We supply cleaning equipment to cafés, hotels and small offices, whose staff have no time for floors between guests.
We want a robot vacuum that also mops, with a docking station that looks after it.

1. It vacuums and mops hard floors unattended, sweeps along walls, and doesn't wet rugs.
2. The robot passes under furniture 95 mm off the floor and between chair legs 370 mm apart. It crosses 4 mm door strips and drives at 0.25 m/s or more.
3. Its suction fan gives 5,000 Pa. It runs for 2 hours at half suction and recharges within 8 hours.
4. It parks itself. The station then charges it, takes its dust, exchanges its water and washes its mop.
5. The robot holds at least 250 mL of dust. The station holds at least 1.5 L of dust, 2 L of clean water and 2 L of dirty water.
6. The station is at most 420 mm wide, 300 mm deep and 360 mm high, and 450 mm deep with the robot parked. Together they weigh no more than 8 kg dry.
7. The station runs on 100 V from two-pole sockets without earth and draws no more than 700 W. Water spilt while a tank is handled must not reach the mains (IEC 60335).
8. Staff do all daily emptying, refilling and cleaning without tools.
9. We expect to buy 30,000 a year. It is a middle-priced product: cost matters, but not above reliability.
10. The maker is an appliance factory with its own toolroom, moulding and assembly lines. It has the usual suppliers of pressed, turned, cast and sintered metal, springs, rubber, foam, textiles, extrusions, circuit boards, motors and pumps.

# The design

**What the limits leave**

The robot gets 95 mm of height and must hold a bin, a fan, water, a battery and a scanner. I settle on 330 mm across and 86 mm high. I take its mass as about 3 kg, to be confirmed.

The station must wash a mop under the robot's tail and lift the wheels onto a ramp. That takes about 200 mm of its 300 mm depth before any tank is placed.

**Tanks over the robot, machines behind it**

A tower wholly behind the robot would leave a slab about 100 mm deep for tanks, dust, pumps, supply and motor. It could be made to fit, but the tanks would be tall, thin and awkward to carry full. I put the tanks above the parked robot, and the dust bag mostly above the machines behind the bay wall. The station comes to 370 x 272 x 322 mm.

**Seeing without a turret**

A scanner on the roof sees all round, but its 16 mm head and a 2 mm cover would leave 77 mm for the body. The bin would then lose 89 x 54 x 9 mm, or 43 mL of its 285, and fall below 250. So the scanner sits under the lid and looks through a slot in the bumper, over about 210 degrees less four thin posts. The price is that it is blind to the rear. A 3D sensor sees low obstacles ahead.

**A mop that can be washed in place**

Two spinning pads would spread forward under the bin. A 40 mm roller needs a tunnel only 42 mm wide, and it rinses itself by turning in a basin. The tray has scrubbing ribs, and a weir that keeps the pile in water. A wiper blade sends soiled water into a drawer tank behind the roller.

A flat cloth behind the roller would take up the last streaks, but the station couldn't wash that. So the roller mops alone, and whether it leaves streaks has to be tested. The roller doesn't lift, so an ultrasonic sensor 205 mm ahead of it turns the robot away from rugs.

**Wheels, strips and the ramp**

Each gear case is also the suspension arm. The reduction is 4 x 4 x 3.5 = 56, so a 4,800 rpm motor turns the 68 mm wheel at 86 rpm, or 0.30 m/s.

- **Thrust:** 0.3 N m at each wheel gives 2 x 0.3 / 0.034 = 18 N. The ramp rises 5 mm in 25, and its slope asks at most 30 N x sin 11.4° = 6 N; the mop's climb over the wash tray comes on top.
- **Motor:** 0.3 N m at 8.9 rad/s is 2.7 W from an 8 W motor.
- **Teeth:** the last mesh carries 0.3 / 0.0147 = 20 N, and 68 N at the 1 N m stall. On 6.2 mm of 0.7 module teeth, with a form factor of 0.3, the stall gives 52 MPa. Acetal stands that briefly, not for long, so the controller must cut off a stalled wheel.
- **Springs:** 10 N at the wheel, 66 mm from the pivot, needs 25 N on the 26 mm horn.

With at least 20 N on the wheels, at most about 9 N is left for the 24 mm caster. A 4 mm strip then asks 9 x 1.12 = 10 N of push. Tyre grip at a coefficient of 0.6 is 12 N, which is close, and the main brush's drag of up to 3 N would use it up. Stronger wheel springs must be worked out.

**Brushes and air**

The main brush hangs in a floating hood whose guard runs 3 mm above the floor. Ramps on the guard lift it, and its front edge can rise to 5.4 mm. Gears of 6.8:1 bring 8,500 rpm down to 1,250. The rated 0.06 N m allows 0.06 / 0.0195 = 3 N of drag and takes 8 W of a 15 W motor. Ball bearings carry both ends.

The roller's 45:1 gearmotor lies inside its tube. Its 0.2 N m allows 10 N of drag at the pile and takes 4 W of 9 W. The side brush turns at 180 rpm and sweeps 10 mm past the robot's right side.

A 40 W fan gives 5,000 Pa through the bin. A silicone bellows joins the moving hood to it.

**Docking**

Flared rails leave 0.5 mm beside each wheel, chocks square the robot, and a 0.9 mm rib holds it. Two soft nozzles, a dust seal and sprung contacts meet its back. They push with an estimated 8 N, while the rib and the gears' friction hold an estimated 8.4 N at worst. That margin is thin and must be tried.

**Emptying at 20 kPa**

A 650 W motor draws dust through a riser into the top of a 1.8 L bag. The bag box's widest wall, as a strip built in at its corners, sees 0.02 x 146.5² / (2 x 3²) = 24 MPa, against about 40 at which ABS yields; repeated emptying needs a fatigue test. The lid needs no latch, as suction pulls it down with about 250 N. All of that rests on a 3 mm wide foam ring, so the foam's grade needs a trial.

**Keeping water from the mains**

The tank wells drain onto a roof plate. A dam there stops spills short of the circuit board, and drains lead them into the bay beside the robot. The 0.4 mm gap round the bag box still lets water from the deck in behind the dam, and must be sealed. In the base, two walls shut the pumps off from the mains, which crosses their room in a conduit. The mouldings round these parts are flame-retardant ABS. Motor and supply are double insulated, on a two-pole inlet.

**What 30,000 a year buys**

That volume pays for moulds, so nearly every housing is ABS with 0.5 to 1 degree of draft and walls mostly of 1.5 to 3 mm. The chassis, which carries every module, is PC-ABS. Gear cases are glass-filled nylon and gears are acetal or nylon. Axles, pivot pins and the caster's pins are cold-headed steel, and the loose gears run on standard dowels. Plain tubes are sawn from extrusions, which saves moulds with long cores. Motors, pumps, valves, sensors, battery and supply are bought.

**Leads and hoses**

Leads to the arms and brush hood have slack for their movement. Two-core leads with different pin-outs get different plugs on each board. Otherwise, swapping the charging studs with the pump would put 14.4 V on bare metal. Leads with the same pin-out can still be exchanged, which the final test must catch. Hoses are 4.5 mm outside in the robot and 6 mm in the station.

**Assembly and service**

Wheel modules, brush hood, water module and roller are built aside. Wheel and water modules drop into the chassis from above; brush hood, battery and brush go in from below, and the roller from the right. The station's tower is plumbed before its shell goes on, then screwed to the base from below. Its hoses and leads are joined through the open back.

Tanks, bag and bin lift out, the brush guard unsnaps, and one thumb screw frees the roller. The side brush, battery and caster need tools.

**Check against the brief**

1. Hard floors and wall edges: to be tested. Dry rugs: missed, as the single sensor can overlook a rug whose edge runs alongside the robot. Two must replace it, one ahead of each end of the roller; room for them beside the speaker and the side brush's drive has to be worked out. The right one must read between the side brush's passing bristles, and turns beside a rug must be tried, as they swing the roller's ends out past both sensors. Rugs are avoided, so they aren't vacuumed either.
2. Height 86 mm of 95 and width 330 mm of 370: met. Speed: 0.30 m/s at 14.4 V, but about 0.25 at an almost empty pack's 12 V, so to be measured there. 4 mm strips: to be tested once the wheel springs are stronger, as the brush's drag can use up the grip and the roller must ride over them.
3. Suction: met at the fan's rating; at the floor, to be tested. Two hours: to be tested, as 14.4 V x 5.2 Ah = 75 Wh allows 37 W on average. Rated drive loads of 18 W and about 14 W for the fan nearly use that up before motor losses, so a pack of more capacity has to be worked out. Recharging: 5.2 Ah at 1 A is 5.2 hours, which leaves 2.8 of the 8 for the tapering end, so met with this pack; a larger one may need more than 1 A.
4. Parking, charging, emptying, water exchange and mop washing: to be tested.
5. Robot dust: 285 mL in all, but only about 195 lies below the inlet, so 250 mL in use is to be tested. A rubber flap shuts the inlet when the fan stops, so that dust above it can't fall back out; it may cost some suction. Station: met with 1.8 L of dust for 1.5, about 2.4 L clean for 2, and 2.3 L dirty for 2 when its float reports full.
6. Station size: met at 370 of 420, 272 of 300 and 322 of 360 mm, and 403 of 450 mm deep with the robot parked, the mains plug behind it not counted. That has 28 mm left, so an angled one must be chosen. Mass: 7.1 kg estimated, but the parts as drawn come nearer 8 kg, so to be weighed, and walls thinned if they exceed 8.
7. Power: 650 + 38 / 0.85 = 695 W with a supply of 85 % efficiency, only 5 W under the limit, so to be tested. Spills and IEC 60335: to be tested once the gap round the bag box is sealed.
8. Daily care without tools: met, as tanks, bag, bin, brush and roller come out by hand.
9. Volume: the processes suit it. Cost: not costed, so a priced parts list is due before moulds are ordered. Reliability: not shown; motors, gears and pumps need a life test.

**What comes next**

1. Work out the room for the two rug sensors and draw them: the model that follows still has the single one.
2. Work out stronger wheel springs and a battery pack of more capacity, and seal the gap round the bag box.
3. Hold the model's release until all these are drawn, as they decide whether rugs stay dry, strips are crossed, the robot runs for two hours and spills stay off the mains.

design.py (build123d, millimetres) builds the pieces and their assembly, and ends with product, the parts list, where each made piece names the folder of its shop programs. Its other words: bodies: what moves as one, the first standing still; joins: how the copies of a body hold; joints: a tree, each at 0 in the pose drawn; after: joints that move first; holds_by: the pair that keeps a setting, or hand, or load; lifts_off: kept on by its weight, or free to be pulled out; stops: copies that meet at the end of a range; couples: gears, screws, belts and cables; springs: their two ends; cables: drawn only; order: each copy with the way it comes from, and how far; show: about six seconds of the product at work; comes_out: pulls right out; bends: pressed aside as the other moves; yearly: how many are made in a year; spec: the ratings, loads, sizes and flows of such a product; turn: leaves its place by turning; drives: what moves each axis; tools: tool points with their payload. Part 1 of 5:

FILE: design.py
"""Slim vacuuming and mopping robot, parked in its service station."""

from functools import cache
from math import acos, asin, atan2, copysign, cos, degrees, dist, hypot, pi, radians, sin, sqrt, tan

from build123d import *


ADD, CUT, KEEP = Mode.ADD, Mode.SUBTRACT, Mode.INTERSECT


def both(*spots):
    """Each spot and its mirror image across x = 0."""
    return [(side * x, *rest) for x, *rest in spots for side in (1, -1)]


def polar(radius, angle):
    """A spot at that angle from the robot's nose."""
    return radius * sin(radians(angle)), -radius * cos(radians(angle))


# ---------------------------------------------------------------- Moulding and fastening
DRAFT, DEEP_DRAFT, SHUT_OFF = 1, 0.5, 3
WALL, THIN_WALL, STATION_WALL = 2.2, 1.8, 2.5
BOSS, PILOT, CLEAR = 6.4, 2.3, 3.2  # for 2.9 tapping screws
SMALL_BOSS, SMALL_PILOT, SMALL_CLEAR = 5, 1.8, 2.4  # for 2.2 tapping screws
EAR = 2  # thickness of a bought unit's lugs
MAGNET_D, MAGNET_H = 6, 2
PRESS, GLUE = 0.04, 0.06  # interference; play for adhesive

# ---------------------------------------------------------------- Robot: z = 0 under the wheels, origin on the drive axle, nose toward -y
ROBOT_R, ROBOT_H = 165, 86
REAR_R, FRONT_R, LID_R = 162.7, 156.2, 152.5
BELLY = 10
FLOOR = BELLY + WALL
LEDGE_UNDER = 25.3
LEDGE = LEDGE_UNDER + WALL
SKID = (120, 139)  # radii between which the belly rises to the ledge, at 39 degrees, to ride up sills
FRONT_TOP, DECK_UNDER, DECK, LID_UNDER = 66, 80, 82, 83.8
STEP_Y = 13  # where the rear wall takes over from the bumper
BUMPER_END, BUMPER_TOP, BUMPER_FOOT, BUMPER_R = 9, 85.5, 33, 163.3
BUMPER_TRAVEL, BUMPER_DRAFT = 3.5, 0.7
STRIP_UNDER, STRIP_FLANGE, STRIP_INNER_R = 23, 25.1, 142.6
SLOT_Z, SLOT_H, SLOT_ANGLE, POST_ANGLE = 72, 6, 68, 20.5
BAND_H, BAND_T, BEVEL = 3.5, 0.5, 1.6  # the band along the bumper's foot; the bevel round its openings
WINDOW_Z, WINDOW_W, WINDOW_H, CHEEK_TOP = 50.5, 70, 22, 46
PANEL_Y, PANEL_W, PANEL_D, KEY_X, KEY_D = -62, 55, 22, 15.5, 12.6
KEYS = both((KEY_X, PANEL_Y))
BEZEL_PEGS = both((26, PANEL_Y))
BUTTON_BOARD_Z, BUTTON_SCREWS = 72.6, both((32, PANEL_Y))
TRIM_PEGS = [polar(149.5, a) for a in (-80, -40, 0, 40, 80)]
LID_MAGNETS, LID_PEGS = both((110, -55), (70, 128)), both((130, 0))
CHASSIS_GATE, FRAME_GATE, LATCH_TOP = (0, 30), (0, -30), DECK + 1.5  # pads on which the sprues are cut
TOP_SCREWS, WELL_FOOT = [*both((84, -74), (146, 44)), (114, 99)], 22
TUNNEL_SCREW, TUNNEL_WELL_FOOT = (-114, 99), 52  # the sixth top screw stands on the mop's tunnel
FRONT_LEGS, INNER_LEGS = both((53.4, -141)), both((33, -92.8))  # carry the deck over the scanner
BUMPER_SCREWS = both(polar(158.2, POST_ANGLE), polar(158.2, 78))
GUIDES, GUIDE_D, GUIDE_FOOT = both(polar(148, 32), (149, -4)), 5.4, 22.8
SPRING_X, SPRING_Y, SPRING_Z, SPRING_L = 22, -148, 27.7, 11
STRIKER_X, STRIKER_Y = 68, -131
BUMP_SWITCH, BUMP_SWITCH_Z = (STRIKER_X - 3, STRIKER_Y + 7.5), 34.5
SWITCH_HOLES, SWITCH_T, SWITCH_PILOT, LEVER_RISE = both((3.25, -1.75)), 5.8, 1.55, 2.15  # ultra-subminiature microswitch, two 2 mm holes at 6.5

# Wheel modules: x runs rearward from the axle, z outward from the gear case's back
WHEEL_R, WHEEL_W, WHEEL_GAP, HUB_R = 34, 17, 1, 30
CASE_X, CASE_H, COVER_T = 120, 16, 2
FINE_MODULE, COARSE_MODULE, SHIFT = 0.5, 0.7, 0.3
PINION_Z, WHEEL_Z, OUTPUT_Z = 12, 48, 42
SECOND_U = -COARSE_MODULE * (PINION_Z + OUTPUT_Z) / 2
FIRST_U = SECOND_U - FINE_MODULE * (PINION_Z + WHEEL_Z) / 2
MOTOR_U = FIRST_U - FINE_MODULE * (PINION_Z + WHEEL_Z) / 2
LAYERS = (2.3, 5.8, 9.3)
GEAR_PINS, PIN_FOOT = [(FIRST_U, 0), (SECOND_U, 0)], 0.9
PIVOT, HORN, LUG, ANCHOR = (-66, 0), (-62, 26), (-55, 20.5), (30, 28)
TAIL, TAIL_R, TAIL_PLAY, TAIL_LEAD_IN = (32, 14), 3.2, 0.3, 5
HORN_R, PEG_D, WHEEL_SPRING_W, DROP_ANGLE = 4, 4, 6.55, 21
WHEEL_SPRING_L = dist(HORN, ANCHOR) - PEG_D
WHEEL_COIL, BUMPER_COIL = (7, 0.9), (5, 0.4)  # outside, wire
CASE_SCREWS = [(-26, 17), (-26, -17), (18.8, 0)]
WHEEL_MOTOR_SCREWS = [(MOTOR_U, 8.5), (MOTOR_U, -8.5)]  # 370 motor face: two M3 at 17
AXLE_D, AXLE_HEX, AXLE_HEAD, JOURNAL, KNURL_D, KNURL_L = 6, 7, 14.3, (-4.3, 9.1), 5.5, 8
BUSH_D, BUSH_L, BUSHES = 9, 5, (-4, 3.8)
BOX_BACK, BOX_RIM, BOX_FRONT, BOX_REAR, BOX_ROOF = -22, 13, -74.5, 39, 39.4
BOX_SCREWS, BOX_SEAT, PEG_SEAT = [(105, -80), (113, 44.5)], 33, -8
LIFT_SWITCH, LIFT_LEAD = (-42.4, 20), (-33.5, 27)
LIFT_SCREWS = [(LIFT_SWITCH[0] - y, LIFT_SWITCH[1] + x) for x, y in SWITCH_HOLES]

# Caster
CASTER_Y, TRAIL, CASTER_R, CASTER_W = -114, 6, 12, 13
CASTER_ROOF, CASTER_SOCKET, FORK_PLATE, CASTER_PIN_HOLE = 32.4, 40, 26.2, 2.97
STEM_GROOVE = (CASTER_SOCKET + 0.1, CASTER_SOCKET + 0.75)  # for a DIN 6799 3.2 clip

# Brush deck
BRUSH_Y, BRUSH_R, BRUSH_HALF, HOOD_X, HOOD_FOOT = -12, 19, 71.5, 76, 5
SQUARE_TIP, BRUSH_SHIFT = HOOD_X + 3, 4.8  # with the guard off, the brush slides so far off its socket and drops out
CAP_END = HOOD_X + 4.4
DECK_PIVOT_Y, DECK_PIVOT_Z, DECK_LIFT = -60, 13, 6
ARM_X, ARM_W, ARM_TOP, ARM_STOP = 74.3, 3.2, 18, 20.2
SWEEP_DEPTH, NAP = 0.5, 1  # how far the vanes and the mop's pile reach below the wheels
THROAT_Y, THROAT_W, THROAT_D, THROAT_TOP = -7, 40, 18, 45
BRUSH_TEETH = (12, 42, 17, 33)
IDLER_U = -COARSE_MODULE * sum(BRUSH_TEETH[2:]) / 2
BRUSH_MOTOR_U = IDLER_U - COARSE_MODULE * sum(BRUSH_TEETH[:2]) / 2
BRUSH_LAYERS = (6.5, 12)
BRUSH_MOTOR_SCREWS = [(BRUSH_MOTOR_U, 8), (BRUSH_MOTOR_U, -8)]  # 385 motor face: two M2.5 at 16
BRUSH_CASE_SCREWS = [(-31, 16.2), (-31, -16.2), (-5, 16.4), (-5, -16.4)]
DRIVE_SCREWS, DRIVE_SEAT = [(70, BRUSH_Y + 19.6), (70, BRUSH_Y - 19.6)], 38
GUARD_HOOK_X, GUARD_ARM, GUARD_CATCH = 45, 23.9, 14
SKIDS, SKID_W, SKID_TIP = (-62, 0, 62), 2.4, (-45, BELLY - 1.7)  # ramps on the guard's front edge
GUARD_WINDOWS = both(*[(GUARD_HOOK_X, BRUSH_Y + s * (GUARD_ARM - 1.55)) for s in (1, -1)])
BRUSH_TUBE_D, BRUSH_TUBE_WALL = 18, 1.5

# Side brush
SIDE_BRUSH, SIDE_MOTOR, SIDE_DRIVE_Z = (-97, -99), (-73, -104.5), 28
SIDE_SCREWS, SIDE_SEAT = [(-84, -85.5), (-55.5, -113)], 35
TUFT_ANGLES, TUFT_R, STAR_FOOT, SIDE_PARKED = (0, 50), 78, 4.2, 20  # the tips sweep 10 mm past the robot's side, and park under it

# Bin, fan and air way
BIN_X, BIN_SHELF_X, BIN_WING, BIN_Y = 86, -88, 27, (19, 77)
BIN_WING_Y, BIN_FOOT, BIN_SHELF, BIN_INLET, BIN_TOP = -20, 14, 52, 55, 79
BIN_HOOKS = [(x, y, s) for x in (-66, 72) for y, s in zip(BIN_Y, (-1, 1))]  # x, y, and the way each wall faces
BIN_CATCH, BIN_PORT_D, BELLOWS_TOP, DUCT_END = 70, 17, BIN_INLET + 0.5, BIN_Y[1] + 1.75
FILTER_X, FILTER_T = -12.5, 15
BIN_MIDDLE, LATCH_L, LATCH_W, LATCH_NOSE = sum(BIN_Y) / 2, 46, 8, 0.65
BIN_ENDS = [(BIN_X, 1), (BIN_SHELF_X, -1)]  # x, and the way each end faces
FAN, FAN_R, FAN_FOOT, FAN_TOP, FAN_SEAT, FAN_COLLAR = (-60, 48), 29, 14, 47, 20, BIN_SHELF - 2.8
FAN_SCREWS = [(FAN[0] + 33.5 * cos(radians(a)), FAN[1] + 33.5 * sin(radians(a))) for a in (45, 225, 315)]
FAN_SPOUT, SPOUT_X = (FAN[1] + 10, FAN[1] + 26, 27, FAN_TOP - 2), FAN[0] - 38  # y and z; its end
EXHAUST, EXHAUST_SLOTS, EXHAUST_SLOT_W = (51, 78.4, 24.5, 75), range(55, 76, 4), 2.6  # y and z at the side wall
DUST_X, DUST_Z, DUST_FACE, DUCT_D = 50, 62, 148, 24

# Mop and water
ROLLER_Y, ROLLER_R, ROLLER_HALF, ROLLER_TUBE_D, ROLLER_TUBE_WALL = 102, 19, 79, 28, 2
TUNNEL_X, TUNNEL_HALF, TUNNEL_ROOF, TUNNEL_SILL = 96, 21, 41, 20
TUNNEL_TOP, TROUGH_Y = TUNNEL_ROOF + WALL, ROLLER_Y + TUNNEL_HALF + WALL + 0.3
MOP_SEAT_X, MOP_MOTOR_L, MOP_MOTOR_D = 90, 58, 21.8
ROLLER_BUSH_L, ROLLER_BUSH_FLANGE, ROLLER_BUSH_PLAY = 6, 1.5, 0.3
MOP_SCREWS = [(103, ROLLER_Y - 7), (103, ROLLER_Y + 7)]
MOP_MOTOR_SCREWS, MOP_LEAD, THUMB_SCREW = both((8.5, 0)), (91.5, ROLLER_Y), (-100, 73)
TROUGH_X, TROUGH_WALL, TROUGH_TOP, LIP = 87.6, 1.5, 39.3, (116.3, 33)  # the soiled tank; y and z of its skimming lip
NICHE_W, TROUGH_BARBS, PICKUP = 14, both((32, 146)), (2, 135)
PLATE_TOP, PLATE_SCREWS = TUNNEL_TOP + 2, both((72, 85))
TANK, TANK_TOP = (-46, 32, 81, 126), 77
DRIP_Y, DRIP_X, OVERFLOW, WATER_LEVEL = 86, -56, (20, 100), 72
GUTTER, GASKET, GASKET_SEAT = (124, 2.4), (130, 8), 0.8
PUMP_SCREWS, PANEL_SCREWS, PLATE_SEAT = [(-72, 98), (-72, 130)], [(-36, 148), (27, 148)], 51.2
PORT_HALF, PORT_FOOT = 70, 45.5
REFILL, DRAIN, VALVE_FACE = (-24, 68), (-24, 28), 153.5
TANK_OUTLET = (-40, 51)
STUDS, STUD_FACE, RECEIVER, LENSES = both((12, 56)), 160.8, (0, 72), (-8, 0, 8)

# Battery, boards and sensors
BATTERY_HALF, BATTERY_Y, BATTERY_ROOF = 68, (-87, -49), 49
BOTTOM_SCREWS = both((43, -92), (40, -44), (81, -49))
BOARD_Z, BOARD_T, BOARD_SCREWS = 58, 1.6, both((54, -82), (54, -56))
BOARD_HALF, BOARD_Y, BOARD_NOTCH = 77, (-100, -39), (37, -89)
SCANNER_Y, SCANNER_SEAT, SCANNER_SCREWS = -112, 44, both((31, -106))
CAMERA_SEAT, CAMERA_TOP, CAMERA_FACE, CAMERA_SCREWS = 41, 64, -147.5, both((36, -140))
DROP_SENSORS = [  # x, y, foot, and the way its lug points: ahead of the caster, ahead of each tyre, behind each tyre
    (0, -142.5, LEDGE, 1), (121, -80.5, LEDGE, -1), (-121, -80.5, LEDGE, 1), (130, 63, FLOOR, -1), (-130, 63, FLOOR, 1)]
CARPET_SENSOR, SENSOR_LUG, SENSOR_SEAT, SENSOR_H = (44.5, -103), 9, 6.8, 10
SENSOR_SCREWS = [(x + way * SENSOR_LUG, y, z + SENSOR_SEAT) for x, y, z, way in DROP_SENSORS] + [(CARPET_SENSOR[0] + SENSOR_LUG + 2, CARPET_SENSOR[1], FLOOR + SENSOR_SEAT)]
SPEAKER_SCREWS = [(58, -110), (96, -102)]
SOCKETS = {  # side-entry sockets: where each one's mouth lies on the main board's edge
    **{name: (BOARD_HALF, y) for name, y in (("left lift", -52), ("left wheel", -63.5), ("left front drop", -85), ("speaker", -93))},
    **{name: (-BOARD_HALF, y) for name, y in (("right lift", -52), ("right wheel", -63.5), ("right front drop", -85), ("side brush", -93))},
    **{name: (x, BOARD_Y[0]) for name, x in (("left bumper", 60), ("scanner", 46), ("camera", -46), ("right bumper", -60))},
    **{name: (x, BOARD_Y[1]) for name, x in (
        ("left rear drop", 69), ("carpet", 59.5), ("mop", 51), ("battery", 32), ("main brush", 20), ("buttons", 0),
        ("receiver", -14), ("charge", -27), ("nose drop", -36), ("pump", -45), ("fan", -57), ("right rear drop", -69))},
}
BUTTON_SOCKET, BATTERY_NOTCH = (0, PANEL_Y + 16), 44

# ---------------------------------------------------------------- Station: z = 0 on the floor
PITCH, DOCKED_Y, RUN = 3, 5, 450  # the robot stands nose down, its wheels on the ramp
LIFTED = CASTER_R * (1 - cos(radians(PITCH))) + (TRAIL - CASTER_Y) * sin(radians(PITCH))
ROBOT = Pos(0, DOCKED_Y, LIFTED) * Rot(PITCH, 0, 0)
RAMP_TOP = LIFTED - WHEEL_R * (1 - cos(radians(PITCH)))
STATION_HALF, STATION_Y, CORNER = 185, (-31, 241), 20
SHELL_FOOT, SHELL_HIGH, SHELL_LOW, SWEEP, SHELL_BEVEL = 124, 315, 303, (-68, 6), 1.5
BASE_HALF, BASE_REAR, RAMP_Y, LEG_Y, BAY_HALF = 180, 238, (-25, 0, 54), 3, 167
RAIL_X, RAIL_H, CHOCK_H, DETENT_H = CASE_X - WHEEL_GAP + 0.4, 4.5, 5, 0.9  # what locates the docked wheels
FEET, FOOT_D, FOOT_T = both((150, -15), (152, 226)), 12, 1  # rubber pads, drawn pressed into their seats by the station's weight
ROOF_UNDER = 119.5
ROOF = ROOF_UNDER + STATION_WALL
CLEAN_WELL, DIRTY_WELL = (-170, -60, -17, 156), (26, 172, -23, 135)
CLEAN_TANK, CLEAN_LID, FILL_FLAP = (-167, -63, -14, 153), (-174, -56, -21, 160), (-168, -66, 10, 140)
DIRTY_TANK, DIRTY_LID = (32, 166, -16, 129), (24, 174, -24, 137)
BAG_BOX, BAG_LID = (23.5, 176, 141, 233), (22, 177, 140, 234)
CLEAN_TOP, DIRTY_BAND, DIRTY_TOP, BAG_TOP, STATION_H = 315.4, 311.5, 319, 317.5, 321.5
CATCH_X, CATCH_W, KEEPER_W = 99, 36, 54
CATCH_Z, CATCH_T, CATCH_BITE = DIRTY_BAND - 1.5, 1.1, 0.5  # 9 mm arms, strained by 1 %
LID_WINDOWS = [(CATCH_X, DIRTY_TANK[2] - 4.85, CATCH_W - 8), *[(CATCH_X + s * 40, DIRTY_TANK[3] + 4.85, 10) for s in (1, -1)]]  # x, y, width
WELL_UNDER, FLANGE_TOP, TANK_FOOT = 146, 290, 152
SHELL_SCREWS = [(-45, 0), (-45, 140), (12, 0), (12, 130), (-169, 210), (0, 215)]
WELL_SCREWS = [(-150, 10), (-80, 10), (-150, 135), (50, 10), (150, 10), (150, 115)]
TANK_VALVES, FLOATS = [(-100, 120), (70, 105)], [(-135, 90), (44.5, 85)]
FLOAT_H, FLOAT_RISES, FLOAT_SEATS = 12, (30, 12), (TANK_FOOT + 2, 270)  # each float rises until its sensor lets go
FLOAT_STOPS = [seat + FLOAT_H + rise for seat, rise in zip(FLOAT_SEATS, FLOAT_RISES)]
FLOAT_GUIDE_D, FLOAT_PILOT_L = 6.8, 14  # in the clean tank
# Each sensor feels its float while that is down: in an empty clean tank from 12 mm below, in a dirty tank that is in place and not full from 19 mm beside it.
LEVEL_SENSORS = [(*FLOATS[0], WELL_UNDER), (25.9, FLOATS[1][1], FLOAT_SEATS[1] + 9.5)]
SENSOR_CHANNEL, WELL_DRAINS = (DIRTY_WELL[0] - 8, 29, FLOATS[1][1] - 8, FLOATS[1][1] + 14), [(-115, 20), (99, 20)]
FILL_HOLE, FILL_D, FILL_COLLAR, FILL_BARB = (-116, 75), 64, CLEAN_TOP - 5, 7
ROOF_SCREWS, TOWER_TOP = [*both((164, 128)), (80, 222), (-168, 225)], 62
BAG_SCREWS, BAG_FOOT = [(42, 160), (158, 160), (98, 216)], ROOF + 2
BAG_WALL, BAG_RIM = 3, BAG_TOP - 1  # bears 20 kPa
BAG_FLOOR = BAG_FOOT + BAG_WALL
RISER_D, RISER_WALL, RISER_TOP, BAG_PORT_Z, CARD_W, CARD_X = 28, 2, 268, 284, 40, 66
DOCK_Y, DOCK_HALF, REAR_HALF, RISER_Y = 174, 92, 150, 205
EMPTY_MOTOR, EMPTY_MOTOR_R, RING_T = (134, 195), 32, 4
STATION_BOARD, STATION_BOARD_Z = (-110, 200), 130
STATION_BOARD_SCREWS = both((45, -23), (45, 23))
STATION_SOCKETS = {  # on the station's board
    "supply": (-44, 8), "motor": (-45, -10), "clean level": (-22, -23), "dirty level": (-10, -23), "beacon": (6, -23), "contacts": (26, -23),
    "dirty pump": (44, 12), "clean pump": (44, 4), "dirty valve": (44, -4), "clean valve": (44, -12),
}
WATER_PUMPS, SUPPLY, UNIT_SEAT = [(8, 205), (-75, 205)], (-138, 196), 11  # clean, then dirty
WATER_VALVES, SPIGOT, HOSE_D, ROBOT_HOSE_D = [(-21, 213), (-48, 213)], 4.8, 6, 4.5  # silicone hose 4 x 6 on 4.8 spigots; in the robot 3 x 4.5 on 3.6 and 3.8
UNIT_SCREWS = [(x, y + s * 22) for x, y in [*WATER_PUMPS, SUPPLY] for s in (1, -1)] + [(x, y + 14) for x, y in WATER_VALVES]
HOSE_HOLES, LEAD_HOLE, SUPPLY_HOLE, RUN_HOLE = [(8, 188), (-48, 188)], (-44, 205), (-169, 196), (-169, 182)
DAM, ROOF_DRAINS = (19, 165, 141), both((172, 30), (172, 88))  # x of its step
WET_WALLS, FLOOR_DRAINS = (-95.2, 28.8), [(-35, 188), (-8, 228)]
CONDUIT, CONDUIT_D, CONDUIT_WALL = (221, ROOF_UNDER - 5), 10, 1
COVER_SCREWS, REAR_FACE = [(x, z) for z in (10, 112) for x in (-108, 98)], BASE_REAR - 0.6
TRAY, TRAY_TOP, SUMP_Z, STRAINER_SLOTS = (-91, 91, 93, 171), 13.4, 19, range(-9, 10, 3)
WEIR_Y, WEIR_TOP = 118, 12.6  # keeps the docked roller's pile 2 mm deep in water
SPOUT, SUMP_HOLE, INLET = (WATER_VALVES[0][0], SUMP_Z), (WATER_VALVES[1][0], SUMP_Z), (-135, 106)
SPOUT_END, SPOUT_WALL, SPOUT_WINDOW = DOCK_Y - 7, 1.2, (2, 2)  # y of its bore's end; the outlet's width and length
NOZZLE_L, NOZZLE_GRIP, NOZZLE_SQUEEZE = 13, 5.5, 1.5  # its length, the part on the spigot, and how far the docked robot pushes the tip in
PORT_SEAL_L, PORT_SEAL_SQUEEZE = 17, 0.4
FRONT_SPIGOT, SHOULDER = 5.4, 1  # the water spigots in the bay; the step against which each nozzle and the port seal sit


def spot(x, y, z):
    """Where a point of the docked robot lies."""
    return list((ROBOT * Pos(x, y, z)).position)


def way(x, y, z):
    """Where a direction of the docked robot points."""
    return list((Rot(PITCH, 0, 0) * Pos(x, y, z)).position)


def facing(x, z, y):
    """x and height, in the station, of a port in the robot's back."""
    return x, spot(x, y, z)[2]


DUST_PORT, BEACON = facing(DUST_X, DUST_Z, DUST_FACE), facing(*RECEIVER, REAR_R)
NOZZLES = [facing(*port, VALVE_FACE) for port in (REFILL, DRAIN)]
NOZZLE_TIPS = [spot(x, VALVE_FACE, z)[1] - NOZZLE_SQUEEZE for x, z in (REFILL, DRAIN)]
PORT_SEAL_LIP = spot(DUST_X, DUST_FACE, DUST_Z)[1] - PORT_SEAL_SQUEEZE
CONTACTS = [facing(*stud, STUD_FACE) for stud in STUDS]
ELBOW_LEGS = RISER_Y - DOCK_Y - STATION_WALL - 0.2, ROOF - DUST_PORT[1]

# Sketch planes: ACROSS has y and z in the sketch and x as its level; FRONTAL has x and z, and -y as its level.
ACROSS, FRONTAL = Plane.YZ, Plane.XZ


# ---------------------------------------------------------------- Features
def pull(sketch, z0, z1, angle=DRAFT, mode=ADD, on=Plane.XY):
    """Extrudes a sketch from level z0 to z1; its sides lean in by the draft angle."""
    prisms = []
    for face in sketch.faces():
        prism = Solid.extrude(Pos(0, 0, z0) * face, (0, 0, z1 - z0))
        if angle:
            sides = [side for side in prism.faces() if abs(side.normal_at().Z) < 0.5]
            prism = prism.draft(sides, Plane((0, 0, z0), z_dir=(0, 0, z1 - z0)), angle)
        prisms.append(on.location * prism)
    add(prisms, mode=mode)


def blocks(spots, w, d, z0, z1, r=0, angle=DRAFT, mode=ADD, on=Plane.XY):
    """Rectangular pads or pockets, w x d at level z0, with corners of radius r."""
    with BuildSketch() as plan:
        with Locations(*spots):
            RectangleRounded(w, d, r) if r else Rectangle(w, d)
    pull(plan.sketch, z0, z1, angle, mode, on)


def block(box, z0, z1, r=0, angle=DRAFT, mode=ADD, on=Plane.XY):
    """One pad or pocket over box = (x0, x1, y0, y1)."""
    x0, x1, y0, y1 = box
    blocks([((x0 + x1) / 2, (y0 + y1) / 2)], x1 - x0, y1 - y0, z0, z1, r, angle, mode, on)


def flare(sections, on, mode=ADD):
    """Lofts through rectangles, each (level, box, corner radius)."""
    faces = []
    for level, (x0, x1, y0, y1), r in sections:
        with BuildSketch() as plan:
            with Locations(((x0 + x1) / 2, (y0 + y1) / 2)):
                RectangleRounded(x1 - x0, y1 - y0, r) if r else Rectangle(x1 - x0, y1 - y0)
        faces.append(on.offset(level).location * plan.sketch.face())
    loft(faces, ruled=True, mode=mode)


def grown(box, by):
    return box[0] - by, box[1] + by, box[2] - by, box[3] + by


def lean(height, angle=DEEP_DRAFT):
    """How far a drafted wall leans over that height."""
    return height * tan(radians(angle))


def posts(spots, d, z0, z1, angle=DRAFT, mode=ADD, on=Plane.XY):
    """Round pads, d across at level z0."""
    with BuildSketch() as plan:
        with Locations(*spots):
            Circle(d / 2)
    pull(plan.sketch, z0, z1, angle, mode, on)


def holes(spots, d, z0, z1, angle=0, on=Plane.XY):
    posts(spots, d, z0, z1, angle, CUT, on)


def ears(spots, w, d, z0, z1, hole, on=Plane.XY):
    """Drafted fixing ears, d thick at the level of their screw hole."""
    blocks(spots, w, d + 2 * lean(abs(hole - z0)), z0, z1, 0, DEEP_DRAFT, on=on)


def bosses(spots, z0, z1, small=False, floor=0, pilot=None):
    """Screw bosses from z0 to z1, cored down to floor above their foot, with a lead-in."""
    outer, pilot, up = SMALL_BOSS if small else BOSS, pilot or (SMALL_PILOT if small else PILOT), 1 if z1 > z0 else -1
    posts(spots, outer + 2 * lean(abs(z1 - z0)), z0, z1, DEEP_DRAFT)
    holes(spots, pilot, z1, z0 + up * floor)
    holes(spots, pilot + 0.6, z1, z1 - up * 0.3, 45)


def outline(points):
    """A face through points; a third number rounds that corner."""
    with BuildSketch() as plan:
        with BuildLine():
            Polyline(*[p[:2] for p in points], close=True)
        make_face()
        for x, y, r in (p for p in points if len(p) > 2):
            fillet(plan.vertices().sort_by_distance((x, y, 0))[0], r)
    return plan.sketch


def spun(profile, spots=((0, 0),), mode=ADD, half_angle=180, on=Plane.XY):
    """Revolves a profile of (radius, level) about each spot, half_angle to either side of -y."""
    body = Rot(0, 0, -90 - half_angle) * Solid.revolve(Plane.XZ * outline(profile).face(), 2 * half_angle, Axis.Z)
    add([on.location * Pos(*at) * body for at in spots], mode=mode)


def belt(circles):
    """The outline that a belt would take round a row of circles (x, y, radius), listed anticlockwise."""
    normals = []
    for (x0, y0, r0), (x1, y1, r1) in zip(circles, circles[1:] + circles[:1]):
        normals.append(atan2(y1 - y0, x1 - x0) - acos((r0 - r1) / hypot(x1 - x0, y1 - y0)))
    rim = lambda c, a: (c[0] + c[2] * cos(a), c[1] + c[2] * sin(a))
    with BuildSketch() as plan:
        with BuildLine():
            for k, circle in enumerate(circles):
                a, b = normals[k - 1], normals[k]
                ThreePointArc(rim(circle, a), rim(circle, a + (b - a) % (2 * pi) / 2), rim(circle, b))
                Line(rim(circle, b), rim(circles[(k + 1) % len(circles)], b))
        make_face()
    return plan.sketch


def segment(radius, half, y0, r=3):
    """The part of a disc behind y0 and within half to either side, with rounded corners."""
    with BuildSketch() as plan:
        Circle(radius)
        with Locations((0, y0)):
            Rectangle(2 * half, radius, align=(Align.CENTER, Align.MIN), mode=KEEP)
        fillet(plan.vertices().filter_by(lambda v: abs(v.X) > half - 1), r)
    return plan.sketch


def teeth(module, count, shift, z0, z1):
    """Involute spur teeth, 20 degrees. A pinion (shift > 0) has a tooth toward +x, a wheel a gap toward -x."""
    pitch_r, pressure = module * count / 2, radians(20)
    base, tip, root = pitch_r * cos(pressure), pitch_r + module * (1 + shift), pitch_r - module * (1.25 - shift)
    involute = lambda a: tan(a) - a
    thick = module * (pi / 2 + 2 * shift * tan(pressure) - 0.08)  # 0.16 module of backlash in a pair
    half = lambda r: thick / (2 * pitch_r) + involute(pressure) - involute(acos(min(base / r, 1)))
    start = base if base > root + 0.1 else root
    flank = (start, (2 * start + tip) / 3, tip)
    with BuildSketch() as plan:
        edges = []
        for k in range(count):
            mid = 2 * pi * k / count + (0 if shift > 0 else pi + pi / count)
            at = lambda r, side, a=mid: Vector(r * cos(a + side * half(r)), r * sin(a + side * half(r)))
            edges += [Edge.make_three_point_arc(*(at(r, side) for r in flank)) for side in (-1, 1)]
            edges += [Edge.make_line(at(tip, -1), at(tip, 1)), Edge.make_line(at(root, 1), at(root, -1, mid + 2 * pi / count))]
            edges += [Edge.make_line(at(root, side), at(start, side)) for side in (-1, 1) if start > root]
        add(Face(Wire(edges)))
    pull(plan.sketch, z0, z1, 0)


def polygon_bar(sides, across, z0, z1, mode=ADD):
    """A square or hexagon of that size across flats."""
    with BuildSketch() as plan:
        RegularPolygon(across / 2, sides, major_radius=False, rotation=45 if sides == 4 else 0)
    pull(plan.sketch, z0, z1, 0, mode)


def flatted(d, flat, z0, z1, mode=ADD, angle=0):
    """A D-shaft or its hole: d across, cut back to flat."""
    with BuildSketch() as plan:
        Circle(d / 2)
        with Locations((flat, 0)):
            Rectangle(d, d, mode=CUT)
    pull(plan.sketch, z0, z1, angle, mode)


def lugs(spots, toward, z0, d=7.4, hole=CLEAR):
    """A bought unit's fixing lugs, each reaching from its hole toward the unit's body."""
    for at, root in zip(spots, toward):
        pull(belt([(*at, d / 2), (*root, d / 2)]), z0, z0 + EAR, 0)
    holes(spots, hole, z0, z0 + EAR)


O = [(0, 0)]


# ================================================================ Robot: chassis and covers
@cache
def tub(inset=0):
    """The chassis' outer form; with inset, the room inside it. The front half stands back for the bumper."""
    top, slant, skid = DECK_UNDER + inset, inset * 0.6, inset * 0.35
    front_r, rear_r = FRONT_R - inset, REAR_R - inset
    front_at = lambda z: (front_r + lean(z - FRONT_TOP), z)
    rear_at = lambda z: (rear_r + lean(z - DECK_UNDER), z)
    step = lambda z: (STEP_Y + inset - lean(z - DECK_UNDER), z)
    behind = outline([step(0), (200, 0), (200, 90), step(90)])
    with BuildPart() as front:
        spun([(0, BELLY + inset), (SKID[0] - skid, BELLY + inset), (SKID[1] - skid, LEDGE_UNDER + inset), front_at(LEDGE_UNDER + inset), front_at(top), (0, top)])
        pull(behind, -200, 200, 0, CUT, ACROSS)
    with BuildPart() as whole:
        spun([(0, BELLY + inset), (155 - slant, BELLY + inset), rear_at(20 + inset / 3), rear_at(top), (0, top)])
        pull(behind, -200, 200, 0, KEEP, ACROSS)
        add(front.part)
    return whole.part


@cache
def mop_tunnel():
    """The room of the mop roller, open to the floor and to the right side."""
    with BuildPart() as room:
        block((-ROBOT_R, TUNNEL_X, ROLLER_Y - TUNNEL_HALF, ROLLER_Y + TUNNEL_HALF), BELLY - 1, TUNNEL_ROOF, 8, DEEP_DRAFT)
        posts([(x, y - 0.5) for x, y in PLATE_SCREWS], 8.6, TUNNEL_ROOF, TUNNEL_ROOF - 6.5, mode=CUT)
    return room.part


@cache
def trough_room():
    """The soiled tank's pocket: open to the rear, and over a sill to the roller."""
    x, sill = TROUGH_X + 0.3, ROLLER_Y + TUNNEL_HALF
    with BuildPart() as room:
        block((-x, x, FLOOR, TUNNEL_ROOF + 0.1), -sill - WALL, -2 * ROBOT_R, 0, -DEEP_DRAFT, on=FRONTAL)
        block((-x, x, TUNNEL_SILL, TUNNEL_ROOF + 0.1), -sill - WALL, -sill + 1, 0, DEEP_DRAFT, on=FRONTAL)
    return room.part


@cache
def exhaust_slots():
    """The fan's grille in the right side."""
    _, _, z0, z1 = grown(EXHAUST, -1.2)
    with BuildPart() as slots:
        blocks([(y, z0 + (z1 - z0) * k) for y in EXHAUST_SLOTS for k in (0.25, 0.75)], EXHAUST_SLOT_W - 0.2, (z1 - z0) / 2 - 2, -138, -ROBOT_R + 8, 1, -DEEP_DRAFT, on=ACROSS)
        add(tub(WALL), mode=CUT)
    return slots.part


@cache
def battery_room():
    with BuildPart() as room:
        block((-BATTERY_HALF, BATTERY_HALF, *BATTERY_Y), BELLY, BATTERY_ROOF, 2, DEEP_DRAFT)
    return room.part


def make_chassis():
    """A ribbed tub that carries every module."""
    battery = (-BATTERY_HALF, BATTERY_HALF, *BATTERY_Y)
    brush_bay = (-CAP_END - BRUSH_SHIFT - 1.3, 96.6, -39.5, 15)
    wheel_bay = lambda s, g: outline([(s * (99.8 - g), -72.5 - g), (s * (132.5 + g / 2), -72.5 - g), (s * (140.3 + g), -62), (s * (140.3 + g), 37 + g), (s * (99.8 - g), 37 + g)])
    recesses = [(x, y + BUMPER_TRAVEL / 2) for x, y in BUMPER_SCREWS]
    bump_pilots = both(*[(BUMP_SWITCH[0] - x, BUMP_SWITCH[1] - y) for x, y in SWITCH_HOLES])
    spring_pockets = both((SPRING_X, SPRING_Y + SPRING_L / 2 - 1.2))
    with BuildPart() as part:
        add(tub())
        add(tub(WALL), mode=CUT)
        # Housings that stand on the floor
        block(grown(battery, WALL), FLOOR, BATTERY_ROOF + WALL, 4, DEEP_DRAFT)
        block(grown((-ROBOT_R, TUNNEL_X, ROLLER_Y - TUNNEL_HALF, ROLLER_Y + TUNNEL_HALF), WALL), FLOOR, TUNNEL_TOP, 8 + WALL, DEEP_DRAFT)
        block((-TROUGH_X - WALL - 0.7, TROUGH_X + WALL + 0.7, ROLLER_Y + 10, ROBOT_R), FLOOR, TUNNEL_TOP, 0, DEEP_DRAFT)
        posts([(0, CASTER_Y)], 45.4, FLOOR, CASTER_ROOF + WALL)
        posts([(0, CASTER_Y)], 8.6, CASTER_ROOF, CASTER_SOCKET)
        block((brush_bay[0] - WALL, 99, -12, 17.2), FLOOR, 24, 2)
        for side in (1, -1):
            pull(wheel_bay(side, WALL + 0.2), FLOOR, LEDGE, DEEP_DRAFT)
        blocks(both((ARM_X - 0.4, DECK_PIVOT_Y + 7.5)), 9.2, 28, FLOOR, ARM_STOP + WALL, 1.5)
        blocks(both((78.2, DECK_PIVOT_Y)), 8.6, 9.4, FLOOR, 17.8, 1.5)
        blocks(spring_pockets, 10, SPRING_L + 6.4, FLOOR, 32.6, 1.5)
        posts([SIDE_BRUSH], 16.4, FLOOR, SIDE_DRIVE_Z)
        posts(SCANNER_SCREWS, 10.6, FLOOR, SCANNER_SEAT - 8)
        posts(recesses, 14.4, LEDGE_UNDER, FRONT_TOP, DEEP_DRAFT)
        # Ribs: the bin's bed and guide, and buttresses under the deck's inner legs
        blocks([(x, 48) for x in (-15, 30, 75)], 1.4, 62, FLOOR, BIN_FOOT, 0, 0)
        blocks([(BIN_X + 1, 48)], 1.6, 62, FLOOR, 22)
        blocks([(x, y + 0.6) for x, y in INNER_LEGS], 2.2, 8.4, FLOOR, BATTERY_ROOF + WALL, 0, DEEP_DRAFT)
        # Bosses
        bosses(TOP_SCREWS, FLOOR, WELL_FOOT)
        bosses([TUNNEL_SCREW], TUNNEL_TOP, TUNNEL_WELL_FOOT)
        bosses(both(*BOX_SCREWS), FLOOR, BOX_SEAT, floor=11.5)
        bosses([*SIDE_SCREWS, *SPEAKER_SCREWS], FLOOR, SIDE_SEAT, floor=14.6)
        bosses(CAMERA_SCREWS, LEDGE, CAMERA_SEAT)
        bosses(SCANNER_SCREWS, SCANNER_SEAT - 8, SCANNER_SEAT, floor=-0.4)
        bosses(FAN_SCREWS, FLOOR, FAN_SEAT, floor=-0.6)
        for x, y, seat in SENSOR_SCREWS:
            bosses([(x, y)], seat - SENSOR_SEAT - 1, seat, small=True, floor=1)
        bosses(BOARD_SCREWS, BATTERY_ROOF + WALL, BOARD_Z, floor=-0.8)
        bosses(bump_pilots, FLOOR, BUMP_SWITCH_Z, small=True, floor=LEDGE - FLOOR, pilot=SWITCH_PILOT)
        posts([*BOTTOM_SCREWS, *MOP_SCREWS], BOSS + 0.2, FLOOR, 19.8)
        posts([THUMB_SCREW], 8, FLOOR, 19)
        posts([MOP_LEAD], 11, TUNNEL_TOP, TUNNEL_TOP + 4)
        posts(GUIDES, BOSS, LEDGE, 33.8)
        add(tub(), mode=KEEP)
        posts(GUIDES, GUIDE_D, LEDGE_UNDER, GUIDE_FOOT, 0)
        posts([CHASSIS_GATE], 10, BELLY, BELLY - 1.8, 45)
        # Rooms that open downward
        add(battery_room(), mode=CUT)
        add(mop_tunnel(), mode=CUT)
        holes([(0, CASTER_Y)], 41, BELLY, CASTER_ROOF, DRAFT)
        block(brush_bay, BELLY, LEDGE + 1, 2, DEEP_DRAFT, CUT)
        for side in (1, -1):
            pull(wheel_bay(side, 0), BELLY, LEDGE + 0.5, DEEP_DRAFT, CUT)
        blocks(both((78.2, DECK_PIVOT_Y)), 4.6, 5.4, BELLY, DECK_PIVOT_Z + 2.65, 0, mode=CUT)
        blocks(both((ARM_X, DECK_PIVOT_Y + 9)), ARM_W + 1.2, 26, BELLY, ARM_STOP, 0, mode=CUT)
        blocks(spring_pockets, 5.8, SPRING_L + 2.4, LEDGE_UNDER - 3, 30.5, 0, DEEP_DRAFT, CUT)
        holes([SIDE_BRUSH], 12.4, BELLY, SIDE_DRIVE_Z, DRAFT)
        holes(SCANNER_SCREWS, 6.8, BELLY, SCANNER_SEAT - 10.2, DRAFT)
        holes(recesses, 10, LEDGE_UNDER, FRONT_TOP, DEEP_DRAFT)
        holes([*BOTTOM_SCREWS, *MOP_SCREWS], PILOT, BELLY, 18.2)
        holes([THUMB_SCREW], 4, BELLY, 17)
        holes(GUIDES, PILOT, GUIDE_FOOT, 32.2)
        # Openings
        holes([(0, CASTER_Y)], 4.2, CASTER_ROOF, CASTER_SOCKET)
        add(trough_room(), mode=CUT)
        add(exhaust_slots(), mode=CUT)
        blocks(TROUGH_BARBS, 8, 5, BELLY, FLOOR, 0, 0, CUT)  # each window in a tongue that gives by 1 mm
        blocks([(x + s * 6.6, y) for x, y in TROUGH_BARBS for s in (1, -1)], 1.2, 32, BELLY, FLOOR, 0, 0, CUT)
        for x, y, foot, _ in DROP_SENSORS:
            blocks([(x, y)], 9.4, 5, foot, foot - WALL - 1, 1, 0, CUT)
        holes([CARPET_SENSOR], 11, BELLY, FLOOR)
        blocks(both((STRIKER_X, STRIKER_Y + 0.7)), 5.8, 6.4, LEDGE_UNDER, LEDGE, 0, 0, CUT)
        blocks([(SOCKETS["battery"][0], BATTERY_Y[1] - 2)], 11, 12, BATTERY_ROOF + WALL, BATTERY_NOTCH, 0, mode=CUT)
        holes([MOP_LEAD], 8, TUNNEL_ROOF, TUNNEL_TOP + 4)
        holes([OVERFLOW], 7, TUNNEL_ROOF, TUNNEL_TOP)
        holes(PLATE_SCREWS, PILOT, TUNNEL_TOP, TUNNEL_TOP - 7.4)
        blocks([(0, DRIP_Y)], GASKET[0] + 0.4, GASKET[1] + 0.4, TUNNEL_TOP, TUNNEL_TOP - GASKET_SEAT, 2, 0, CUT)
        blocks([(0, DRIP_Y)], *GUTTER, TUNNEL_TOP, TUNNEL_TOP - 1, 1, 0, CUT)
        holes([(x, DRIP_Y) for x in range(-48, 49, 24)], 1.5, TUNNEL_TOP, TUNNEL_ROOF)
        blocks(both((98.6, MOTOR_U)), 4, 27, LEDGE, 14.5, 0, mode=CUT)  # wheel motors
        # The front wall ends under the scanner's slot, and is notched for the 3D sensor, with a cheek to each side
        block((-170, 170, -170, STEP_Y), DECK_UNDER, FRONT_TOP, 0, DEEP_DRAFT, CUT)
        block((-39.5, 39.5, -160, -147), FRONT_TOP, CHEEK_TOP, mode=CUT)
        block((-22, 22, -160, -147), CHEEK_TOP, 35, mode=CUT)
        block((-PORT_HALF - 0.5, PORT_HALF + 0.5, 140, 170), DECK_UNDER, PORT_FOOT - 0.2, 0, DEEP_DRAFT, CUT)
    return part.part


def top_plan(front_r, rear_r):
    """Seen from above, the covers are narrower in front, where the bumper runs round them."""
    with BuildSketch() as plan:
        Circle(rear_r)
        with Locations((0, STEP_Y)):
            Rectangle(400, 200, align=(Align.CENTER, Align.MIN), mode=KEEP)
        Circle(front_r)
    return plan.sketch


def bin_plan(by=0):
    """The bin's outline at its rim."""
    x0, x1, y0, y1, wing, nose = BIN_SHELF_X - by, BIN_X + by, BIN_Y[0] - by, BIN_Y[1] + by, BIN_WING + by, BIN_WING_Y - by
    r = 5 + by
    return outline([(x0, y0, r), (-wing, y0), (-wing, nose, r), (wing, nose, r), (wing, y0), (x1, y0, r), (x1, y1, r), (x0, y1, r)])


def stadium(w, d, z0, z1, mode=ADD, angle=0):
    """The button panel's shape."""
    with BuildSketch() as plan:
        with Locations((0, PANEL_Y)):
            SlotOverall(w, d)
    pull(plan.sketch, z0, z1, angle, mode)


def make_top_frame():
    """The deck under the lid, on six screw wells and four legs. Two slotted beams latch the bin against its seals."""
    edge = FRONT_R - 1
    with BuildPart() as part:
        pull(top_plan(edge, REAR_R), DECK_UNDER, DECK, 0)
        spun([(edge - 2, DECK_UNDER), (edge - 1.9, 76), (edge - 0.1, 76), (edge, DECK_UNDER)], half_angle=90)
        posts(FRONT_LEGS, 4.2, DECK_UNDER, FRONT_TOP, DEEP_DRAFT)
        posts(INNER_LEGS, 6, DECK_UNDER, BATTERY_ROOF + WALL, DEEP_DRAFT)
        holes(INNER_LEGS, 3.2, DECK, BATTERY_ROOF + 12, DEEP_DRAFT)
        with BuildSketch() as lip:
            Circle(REAR_R - WALL - 0.3)
            Circle(REAR_R - WALL - 1.9, mode=CUT)
            with Locations(*both((122, 90))):
                Rectangle(96, 140, mode=KEEP)
        pull(lip.sketch, DECK_UNDER, DECK_UNDER - 3, 0)
        pull(bin_plan(2.4), DECK_UNDER, DECK_UNDER - 3, 0)
        pull(bin_plan(0.55), DECK_UNDER - 3, DECK, DEEP_DRAFT, CUT)
        for x, s in BIN_ENDS:
            blocks([(x + s * 3, BIN_MIDDLE)], 1.2, LATCH_L, DECK_UNDER, DECK, 0, 0, CUT)
            blocks([(x, BIN_MIDDLE)], 2 * LATCH_NOSE + 0.4, LATCH_L, DECK_UNDER - 3, DECK, 0, DEEP_DRAFT, CUT)
            barb = [(LATCH_NOSE + 0.35, BIN_TOP + 1.75), (0.05, BIN_TOP + 2.05 + LATCH_NOSE), (0.05, DECK), (1, LATCH_TOP), (2.2, LATCH_TOP), (2.2, BIN_TOP + 1.75)]
            pull(outline([(x + s * out, z) for out, z in barb]), -BIN_MIDDLE - LATCH_W / 2, -BIN_MIDDLE + LATCH_W / 2, 0, on=FRONTAL)
        blocks([(x, y + s * 1.5) for x, y, s in BIN_HOOKS], 13.2, 5.2, DECK_UNDER - 3, DECK, 0, DRAFT, CUT)
        blocks([(0, REAR_R)], 30, 4, DECK_UNDER, DECK, 0, 0, CUT)  # finger notch under the lid
        for wells, foot in ((TOP_SCREWS, WELL_FOOT), ([TUNNEL_SCREW], TUNNEL_WELL_FOOT)):
            posts(wells, 12.4, DECK_UNDER, foot)
            holes(wells, 8.6, DECK, foot + WALL, DRAFT)
            holes(wells, CLEAR, foot, foot + WALL)
        posts([FRAME_GATE], 7, DECK, LATCH_TOP, 10)
        posts(LID_MAGNETS, 9.6, DECK_UNDER, DECK_UNDER - 1.6)
        holes(LID_MAGNETS, MAGNET_D + 0.1, DECK, DECK - MAGNET_H)
        holes(LID_PEGS[:1], 4.3, DECK_UNDER, DECK)
        blocks(LID_PEGS[1:], 5.5, 4.3, DECK_UNDER, DECK, 2, 0, CUT)
        holes(TRIM_PEGS, 3.4, DECK_UNDER, DECK)
        holes(BEZEL_PEGS, 2.2, DECK_UNDER, DECK)
        holes([*KEYS, (0, PANEL_Y)], 9, DECK_UNDER, DECK)
        bosses(BUTTON_SCREWS, DECK_UNDER, BUTTON_BOARD_Z + BOARD_T, small=True)
    return part.part


def make_lid():
    with BuildPart() as part:
        pull(top_plan(LID_R, REAR_R), LID_UNDER, ROBOT_H, 0)
        chamfer(part.edges().group_by(Axis.Z)[-1], 0.6)
        with BuildSketch() as rim:
            add(top_plan(1, REAR_R))
            Circle(REAR_R - 1.8, mode=CUT)
        pull(rim.sketch, LID_UNDER, DECK, 0)
        # Ribs, pegs and magnet pockets
        blocks([(0, y) for y in (-100, 10, 105)], 190, 1.2, LID_UNDER, DECK, 0, 0)
        blocks(both((95, 2.5)), 1.2, 206.2, LID_UNDER, DECK, 0, 0)
        posts(LID_PEGS, 4, LID_UNDER, DECK_UNDER)
        posts(LID_MAGNETS, 8.6, LID_UNDER, DECK)
        holes(LID_MAGNETS, MAGNET_D + 0.1, DECK, DECK + MAGNET_H)
        stadium(PANEL_W + 0.5, PANEL_D + 0.5, LID_UNDER, ROBOT_H, CUT)
    return part.part


def arc_ends(z0, z1):
    """Trims a front arc at the bumper's ends, with draft from z0 to z1."""
    block((-180, 180, BUMPER_END - lean(abs(z1 - z0), DRAFT), 60), z1, z0, mode=CUT)

def make_rim_trim():
    """The grey shoulder between lid and bumper."""
    outer = BUMPER_R - 2.5 - BUMPER_TRAVEL - 0.2
    with BuildPart() as part:
        spun([(146, DECK), (FRONT_R - 0.9, DECK), (FRONT_R - 0.8, 77.5), (outer, 77.5), (outer - 0.1, 83.6, 1.5), (LID_R + 0.4, 85.2), (LID_R + 0.4, 83.6), (146, 83.6)], half_angle=98)
        arc_ends(77.5, ROBOT_H)
        posts(TRIM_PEGS, 3, DECK, DECK_UNDER - 0.5, 0)
    return part.part


def make_button_bezel():
    with BuildPart() as part:
        stadium(PANEL_W, PANEL_D, DECK, ROBOT_H - 0.1, angle=DRAFT)
        stadium(PANEL_W - 6, PANEL_D - 3, DECK, DECK + 2, CUT)
        stadium(PANEL_W - 8.6, PANEL_D - 5.6, DECK, ROBOT_H, CUT)
        stadium(PANEL_W - 5.6, PANEL_D - 2.6, ROBOT_H - 0.1, ROBOT_H - 0.9, CUT, 60)
        posts(BEZEL_PEGS, 2, DECK, DECK_UNDER - 0.5, 0)
    return part.part


def make_key_plate():
    with BuildPart() as part:
        stadium(PANEL_W - 6.3, PANEL_D - 3.3, DECK + 0.8, DECK + 2)
        stadium(PANEL_W - 9, PANEL_D - 6, DECK + 2, ROBOT_H - 0.4)
        holes(KEYS, KEY_D + 0.4, DECK, ROBOT_H)
        blocks([(0, PANEL_Y)], 7, 1, DECK, ROBOT_H, 0.4, 0, CUT)  # status light
    return part.part


def make_keypad():
    """Two silicone buttons on one web; their stems press the switches."""
    with BuildPart() as part:
        stadium(PANEL_W - 6.4, PANEL_D - 3.4, DECK, DECK + 0.8)
        posts(KEYS, KEY_D, DECK + 0.8, ROBOT_H - 0.3)
        holes(KEYS, KEY_D - 2, DECK, DECK + 1.6)
        posts(KEYS, 4, DECK + 1.6, BUTTON_BOARD_Z + BOARD_T + 5.45)
    return part.part


@cache
def bumper_room():
    """All that lies inside the bumper's wall."""
    with BuildPart() as room:
        posts(O, 2 * (BUMPER_R - 3), BUMPER_FOOT, ROBOT_H, -BUMPER_DRAFT)
    return room.part


def make_bumper():
    rise = lean(BUMPER_TOP - BUMPER_FOOT, BUMPER_DRAFT)
    inner, foot, band = BUMPER_R - 3, STRIP_FLANGE, BUMPER_FOOT + BAND_H
    jaw = [(inner - 1, SLOT_H / 2), (inner + 1.1, SLOT_H / 2 + 0.1), (BUMPER_R + 1, SLOT_H / 2 + 2)]
    slot = [*[(r, SLOT_Z - h) for r, h in jaw], *[(r, SLOT_Z + h) for r, h in reversed(jaw)]]
    with BuildPart() as opening:
        spun(slot, half_angle=SLOT_ANGLE - 1)
        for s in (1, -1):  # rounded, bevelled ends
            flare([(r, grown((0, 0, SLOT_Z, SLOT_Z), h), h - 2) for r, h in jaw], FRONTAL.rotated((0, 0, s * (SLOT_ANGLE - 1))))
        blocks(both((polar(BUMPER_R, POST_ANGLE)[0] - 0.5, SLOT_Z)), 4, 14, 148, 156, 0, 9, CUT, FRONTAL)
    with BuildPart() as part:
        spun([(inner + 0.1, foot), (BUMPER_R - 0.8, foot), (BUMPER_R - 0.7, BUMPER_FOOT), (BUMPER_R + BAND_T, BUMPER_FOOT), (BUMPER_R + BAND_T - 0.1, band - BAND_T), (BUMPER_R, band),
              (BUMPER_R - rise, BUMPER_TOP, 0.8), (inner + rise, BUMPER_TOP, 0.5), (inner, BUMPER_FOOT)], half_angle=98)
        arc_ends(BUMPER_FOOT, ROBOT_H)
        arc_ends(BUMPER_FOOT, foot)
        blocks([(0, WINDOW_Z)], WINDOW_W, WINDOW_H, BUMPER_R + 0.5, 154, 9.5, 8, CUT, FRONTAL)
        skin = part.faces().filter_by(GeomType.CONE).sort_by(SortBy.AREA)[-2:].sort_by_distance((0, -2 * ROBOT_R, WINDOW_Z))[0]
        chamfer(skin.inner_wires()[0].edges(), BEVEL)
        add(opening.part, mode=CUT)
        bosses(BUMPER_SCREWS, BUMPER_FOOT, foot, small=True, floor=2)
    return part.part


def make_sensor_window():
    """A black pane that passes infrared, on the 3D sensor's face behind the bumper's opening."""
    with BuildPart() as part:
        block((-33, 33, BUMPER_FOOT, CAMERA_TOP), -CAMERA_FACE, 1.6 - CAMERA_FACE, 3, 0, on=FRONTAL)
    return part.part


def make_rim_strip():
    """The bumper's lower rim. Its flange slides under the chassis' ledge and keeps the bumper on."""
    inner = BUMPER_R - 0.6
    with BuildPart() as part:
        spun([(STRIP_INNER_R, STRIP_UNDER), (ROBOT_R, STRIP_UNDER, 1.5), (ROBOT_R - 0.2, BUMPER_FOOT - 1), (ROBOT_R - 1.2, BUMPER_FOOT), (inner + 0.1, BUMPER_FOOT), (inner, STRIP_FLANGE), (STRIP_INNER_R, STRIP_FLANGE)], half_angle=98)
        arc_ends(STRIP_UNDER, BUMPER_FOOT)
        # Room for the wheels, the side brush and the drop sensors' view, guide slots, spring seats and switch strikers
        block((-141, 141, -78, 20), STRIP_UNDER, STRIP_FLANGE, 3, 0, CUT)
        blocks([(x, y - BUMPER_TRAVEL / 2) for x, y, foot, _ in DROP_SENSORS if foot == LEDGE], 14, 10 + BUMPER_TRAVEL, STRIP_UNDER, STRIP_FLANGE, 2, 0, CUT)
        blocks([(SIDE_BRUSH[0], SIDE_BRUSH[1] - BUMPER_TRAVEL / 2)], 13, 13 + BUMPER_TRAVEL, STRIP_UNDER, STRIP_FLANGE, 6, 0, CUT)
        with BuildSketch() as slots:
            with Locations(*[(x, y - BUMPER_TRAVEL / 2) for x, y in GUIDES]):
                SlotOverall(BUMPER_TRAVEL + GUIDE_D + 0.1, GUIDE_D + 1, rotation=90)
        pull(slots.sketch, STRIP_UNDER, STRIP_FLANGE, 0, CUT)
        holes(BUMPER_SCREWS, SMALL_CLEAR, STRIP_UNDER, STRIP_FLANGE)
        blocks(both((SPRING_X, SPRING_Y - 1)), 5, 2, STRIP_FLANGE, 30.2, 0, DEEP_DRAFT)
        blocks(both((STRIKER_X, STRIKER_Y - 1)), 5, 2, STRIP_FLANGE, BUMP_SWITCH_Z + SWITCH_T)
    return part.part


# ================================================================ Station: shell, base and tanks
def shell_body(inset):
    """The white shell's outer form; with inset, its room. The top sweeps down to the right in two arcs."""
    (x0, x1), high, low = SWEEP, SHELL_HIGH - inset, SHELL_LOW - inset
    middle = ((x0 + x1) / 2, (high + low) / 2)
    with BuildPart() as body:
        block(grown((-STATION_HALF, STATION_HALF, *STATION_Y), -inset), SHELL_FOOT, SHELL_HIGH + 1, CORNER - inset, DEEP_DRAFT)
        with BuildSketch() as above:
            with BuildLine():
                TangentArc((x0, high), middle, tangent=(1, 0))
                TangentArc((x1, low), middle, tangent=(-1, 0))
                Polyline((x1, low), (200, low), (200, 330), (-200, 330), (-200, high), (x0, high))
            make_face()
        pull(above.sketch, -260, 50, 0, CUT, FRONTAL)
        if not inset:
            chamfer(body.edges().group_by(Axis.Z)[0], SHELL_BEVEL)
            fillet([e for e in body.edges() if e.bounding_box().min.Z > low - 1 and len([f for f in body.faces() if e in f.edges() and f.normal_at().Z > 0.5]) == 1], 1.5)
    return body.part


def make_shell():
    with BuildPart() as part:
        add(shell_body(0))
        with BuildPart(mode=Mode.PRIVATE) as room:
            add(shell_body(STATION_WALL))
            with BuildPart(mode=CUT):
                bosses(SHELL_SCREWS, SHELL_HIGH, FLANGE_TOP)
        add(room.part, mode=CUT)
        for box, r in ((CLEAN_WELL, 12), (DIRTY_WELL, 12), (grown(BAG_BOX, 0.4), 10.4)):
            block(box, SHELL_LOW - 4, SHELL_HIGH + 1, r, 0, CUT)
    return part.part


@cache
def base_form():
    with BuildPart() as form:
        block((-BASE_HALF, BASE_HALF, RAMP_Y[0] - lean(ROOF_UNDER), BASE_REAR), ROOF_UNDER, 0, 3, DEEP_DRAFT)
    return form.part


def cover_lugs(screws, root):
    """Lugs on the floor or under the roof for the rear cover's screws, cored from the wall's other side."""
    z, back = screws[0][1], REAR_FACE - WALL
    spots, up = [(x, back - 4.5) for x, _ in screws], copysign(1, z - root)
    blocks(spots, BOSS, 9 + 2 * lean(abs(z - root)), root, z + up * BOSS / 2, 0, DEEP_DRAFT)
    blocks(spots, 3, 5.6, root - up * STATION_WALL, z - up * BOSS / 2, 0, DRAFT, CUT)
    holes(screws, PILOT, -back - 1, -back + 10, on=FRONTAL)
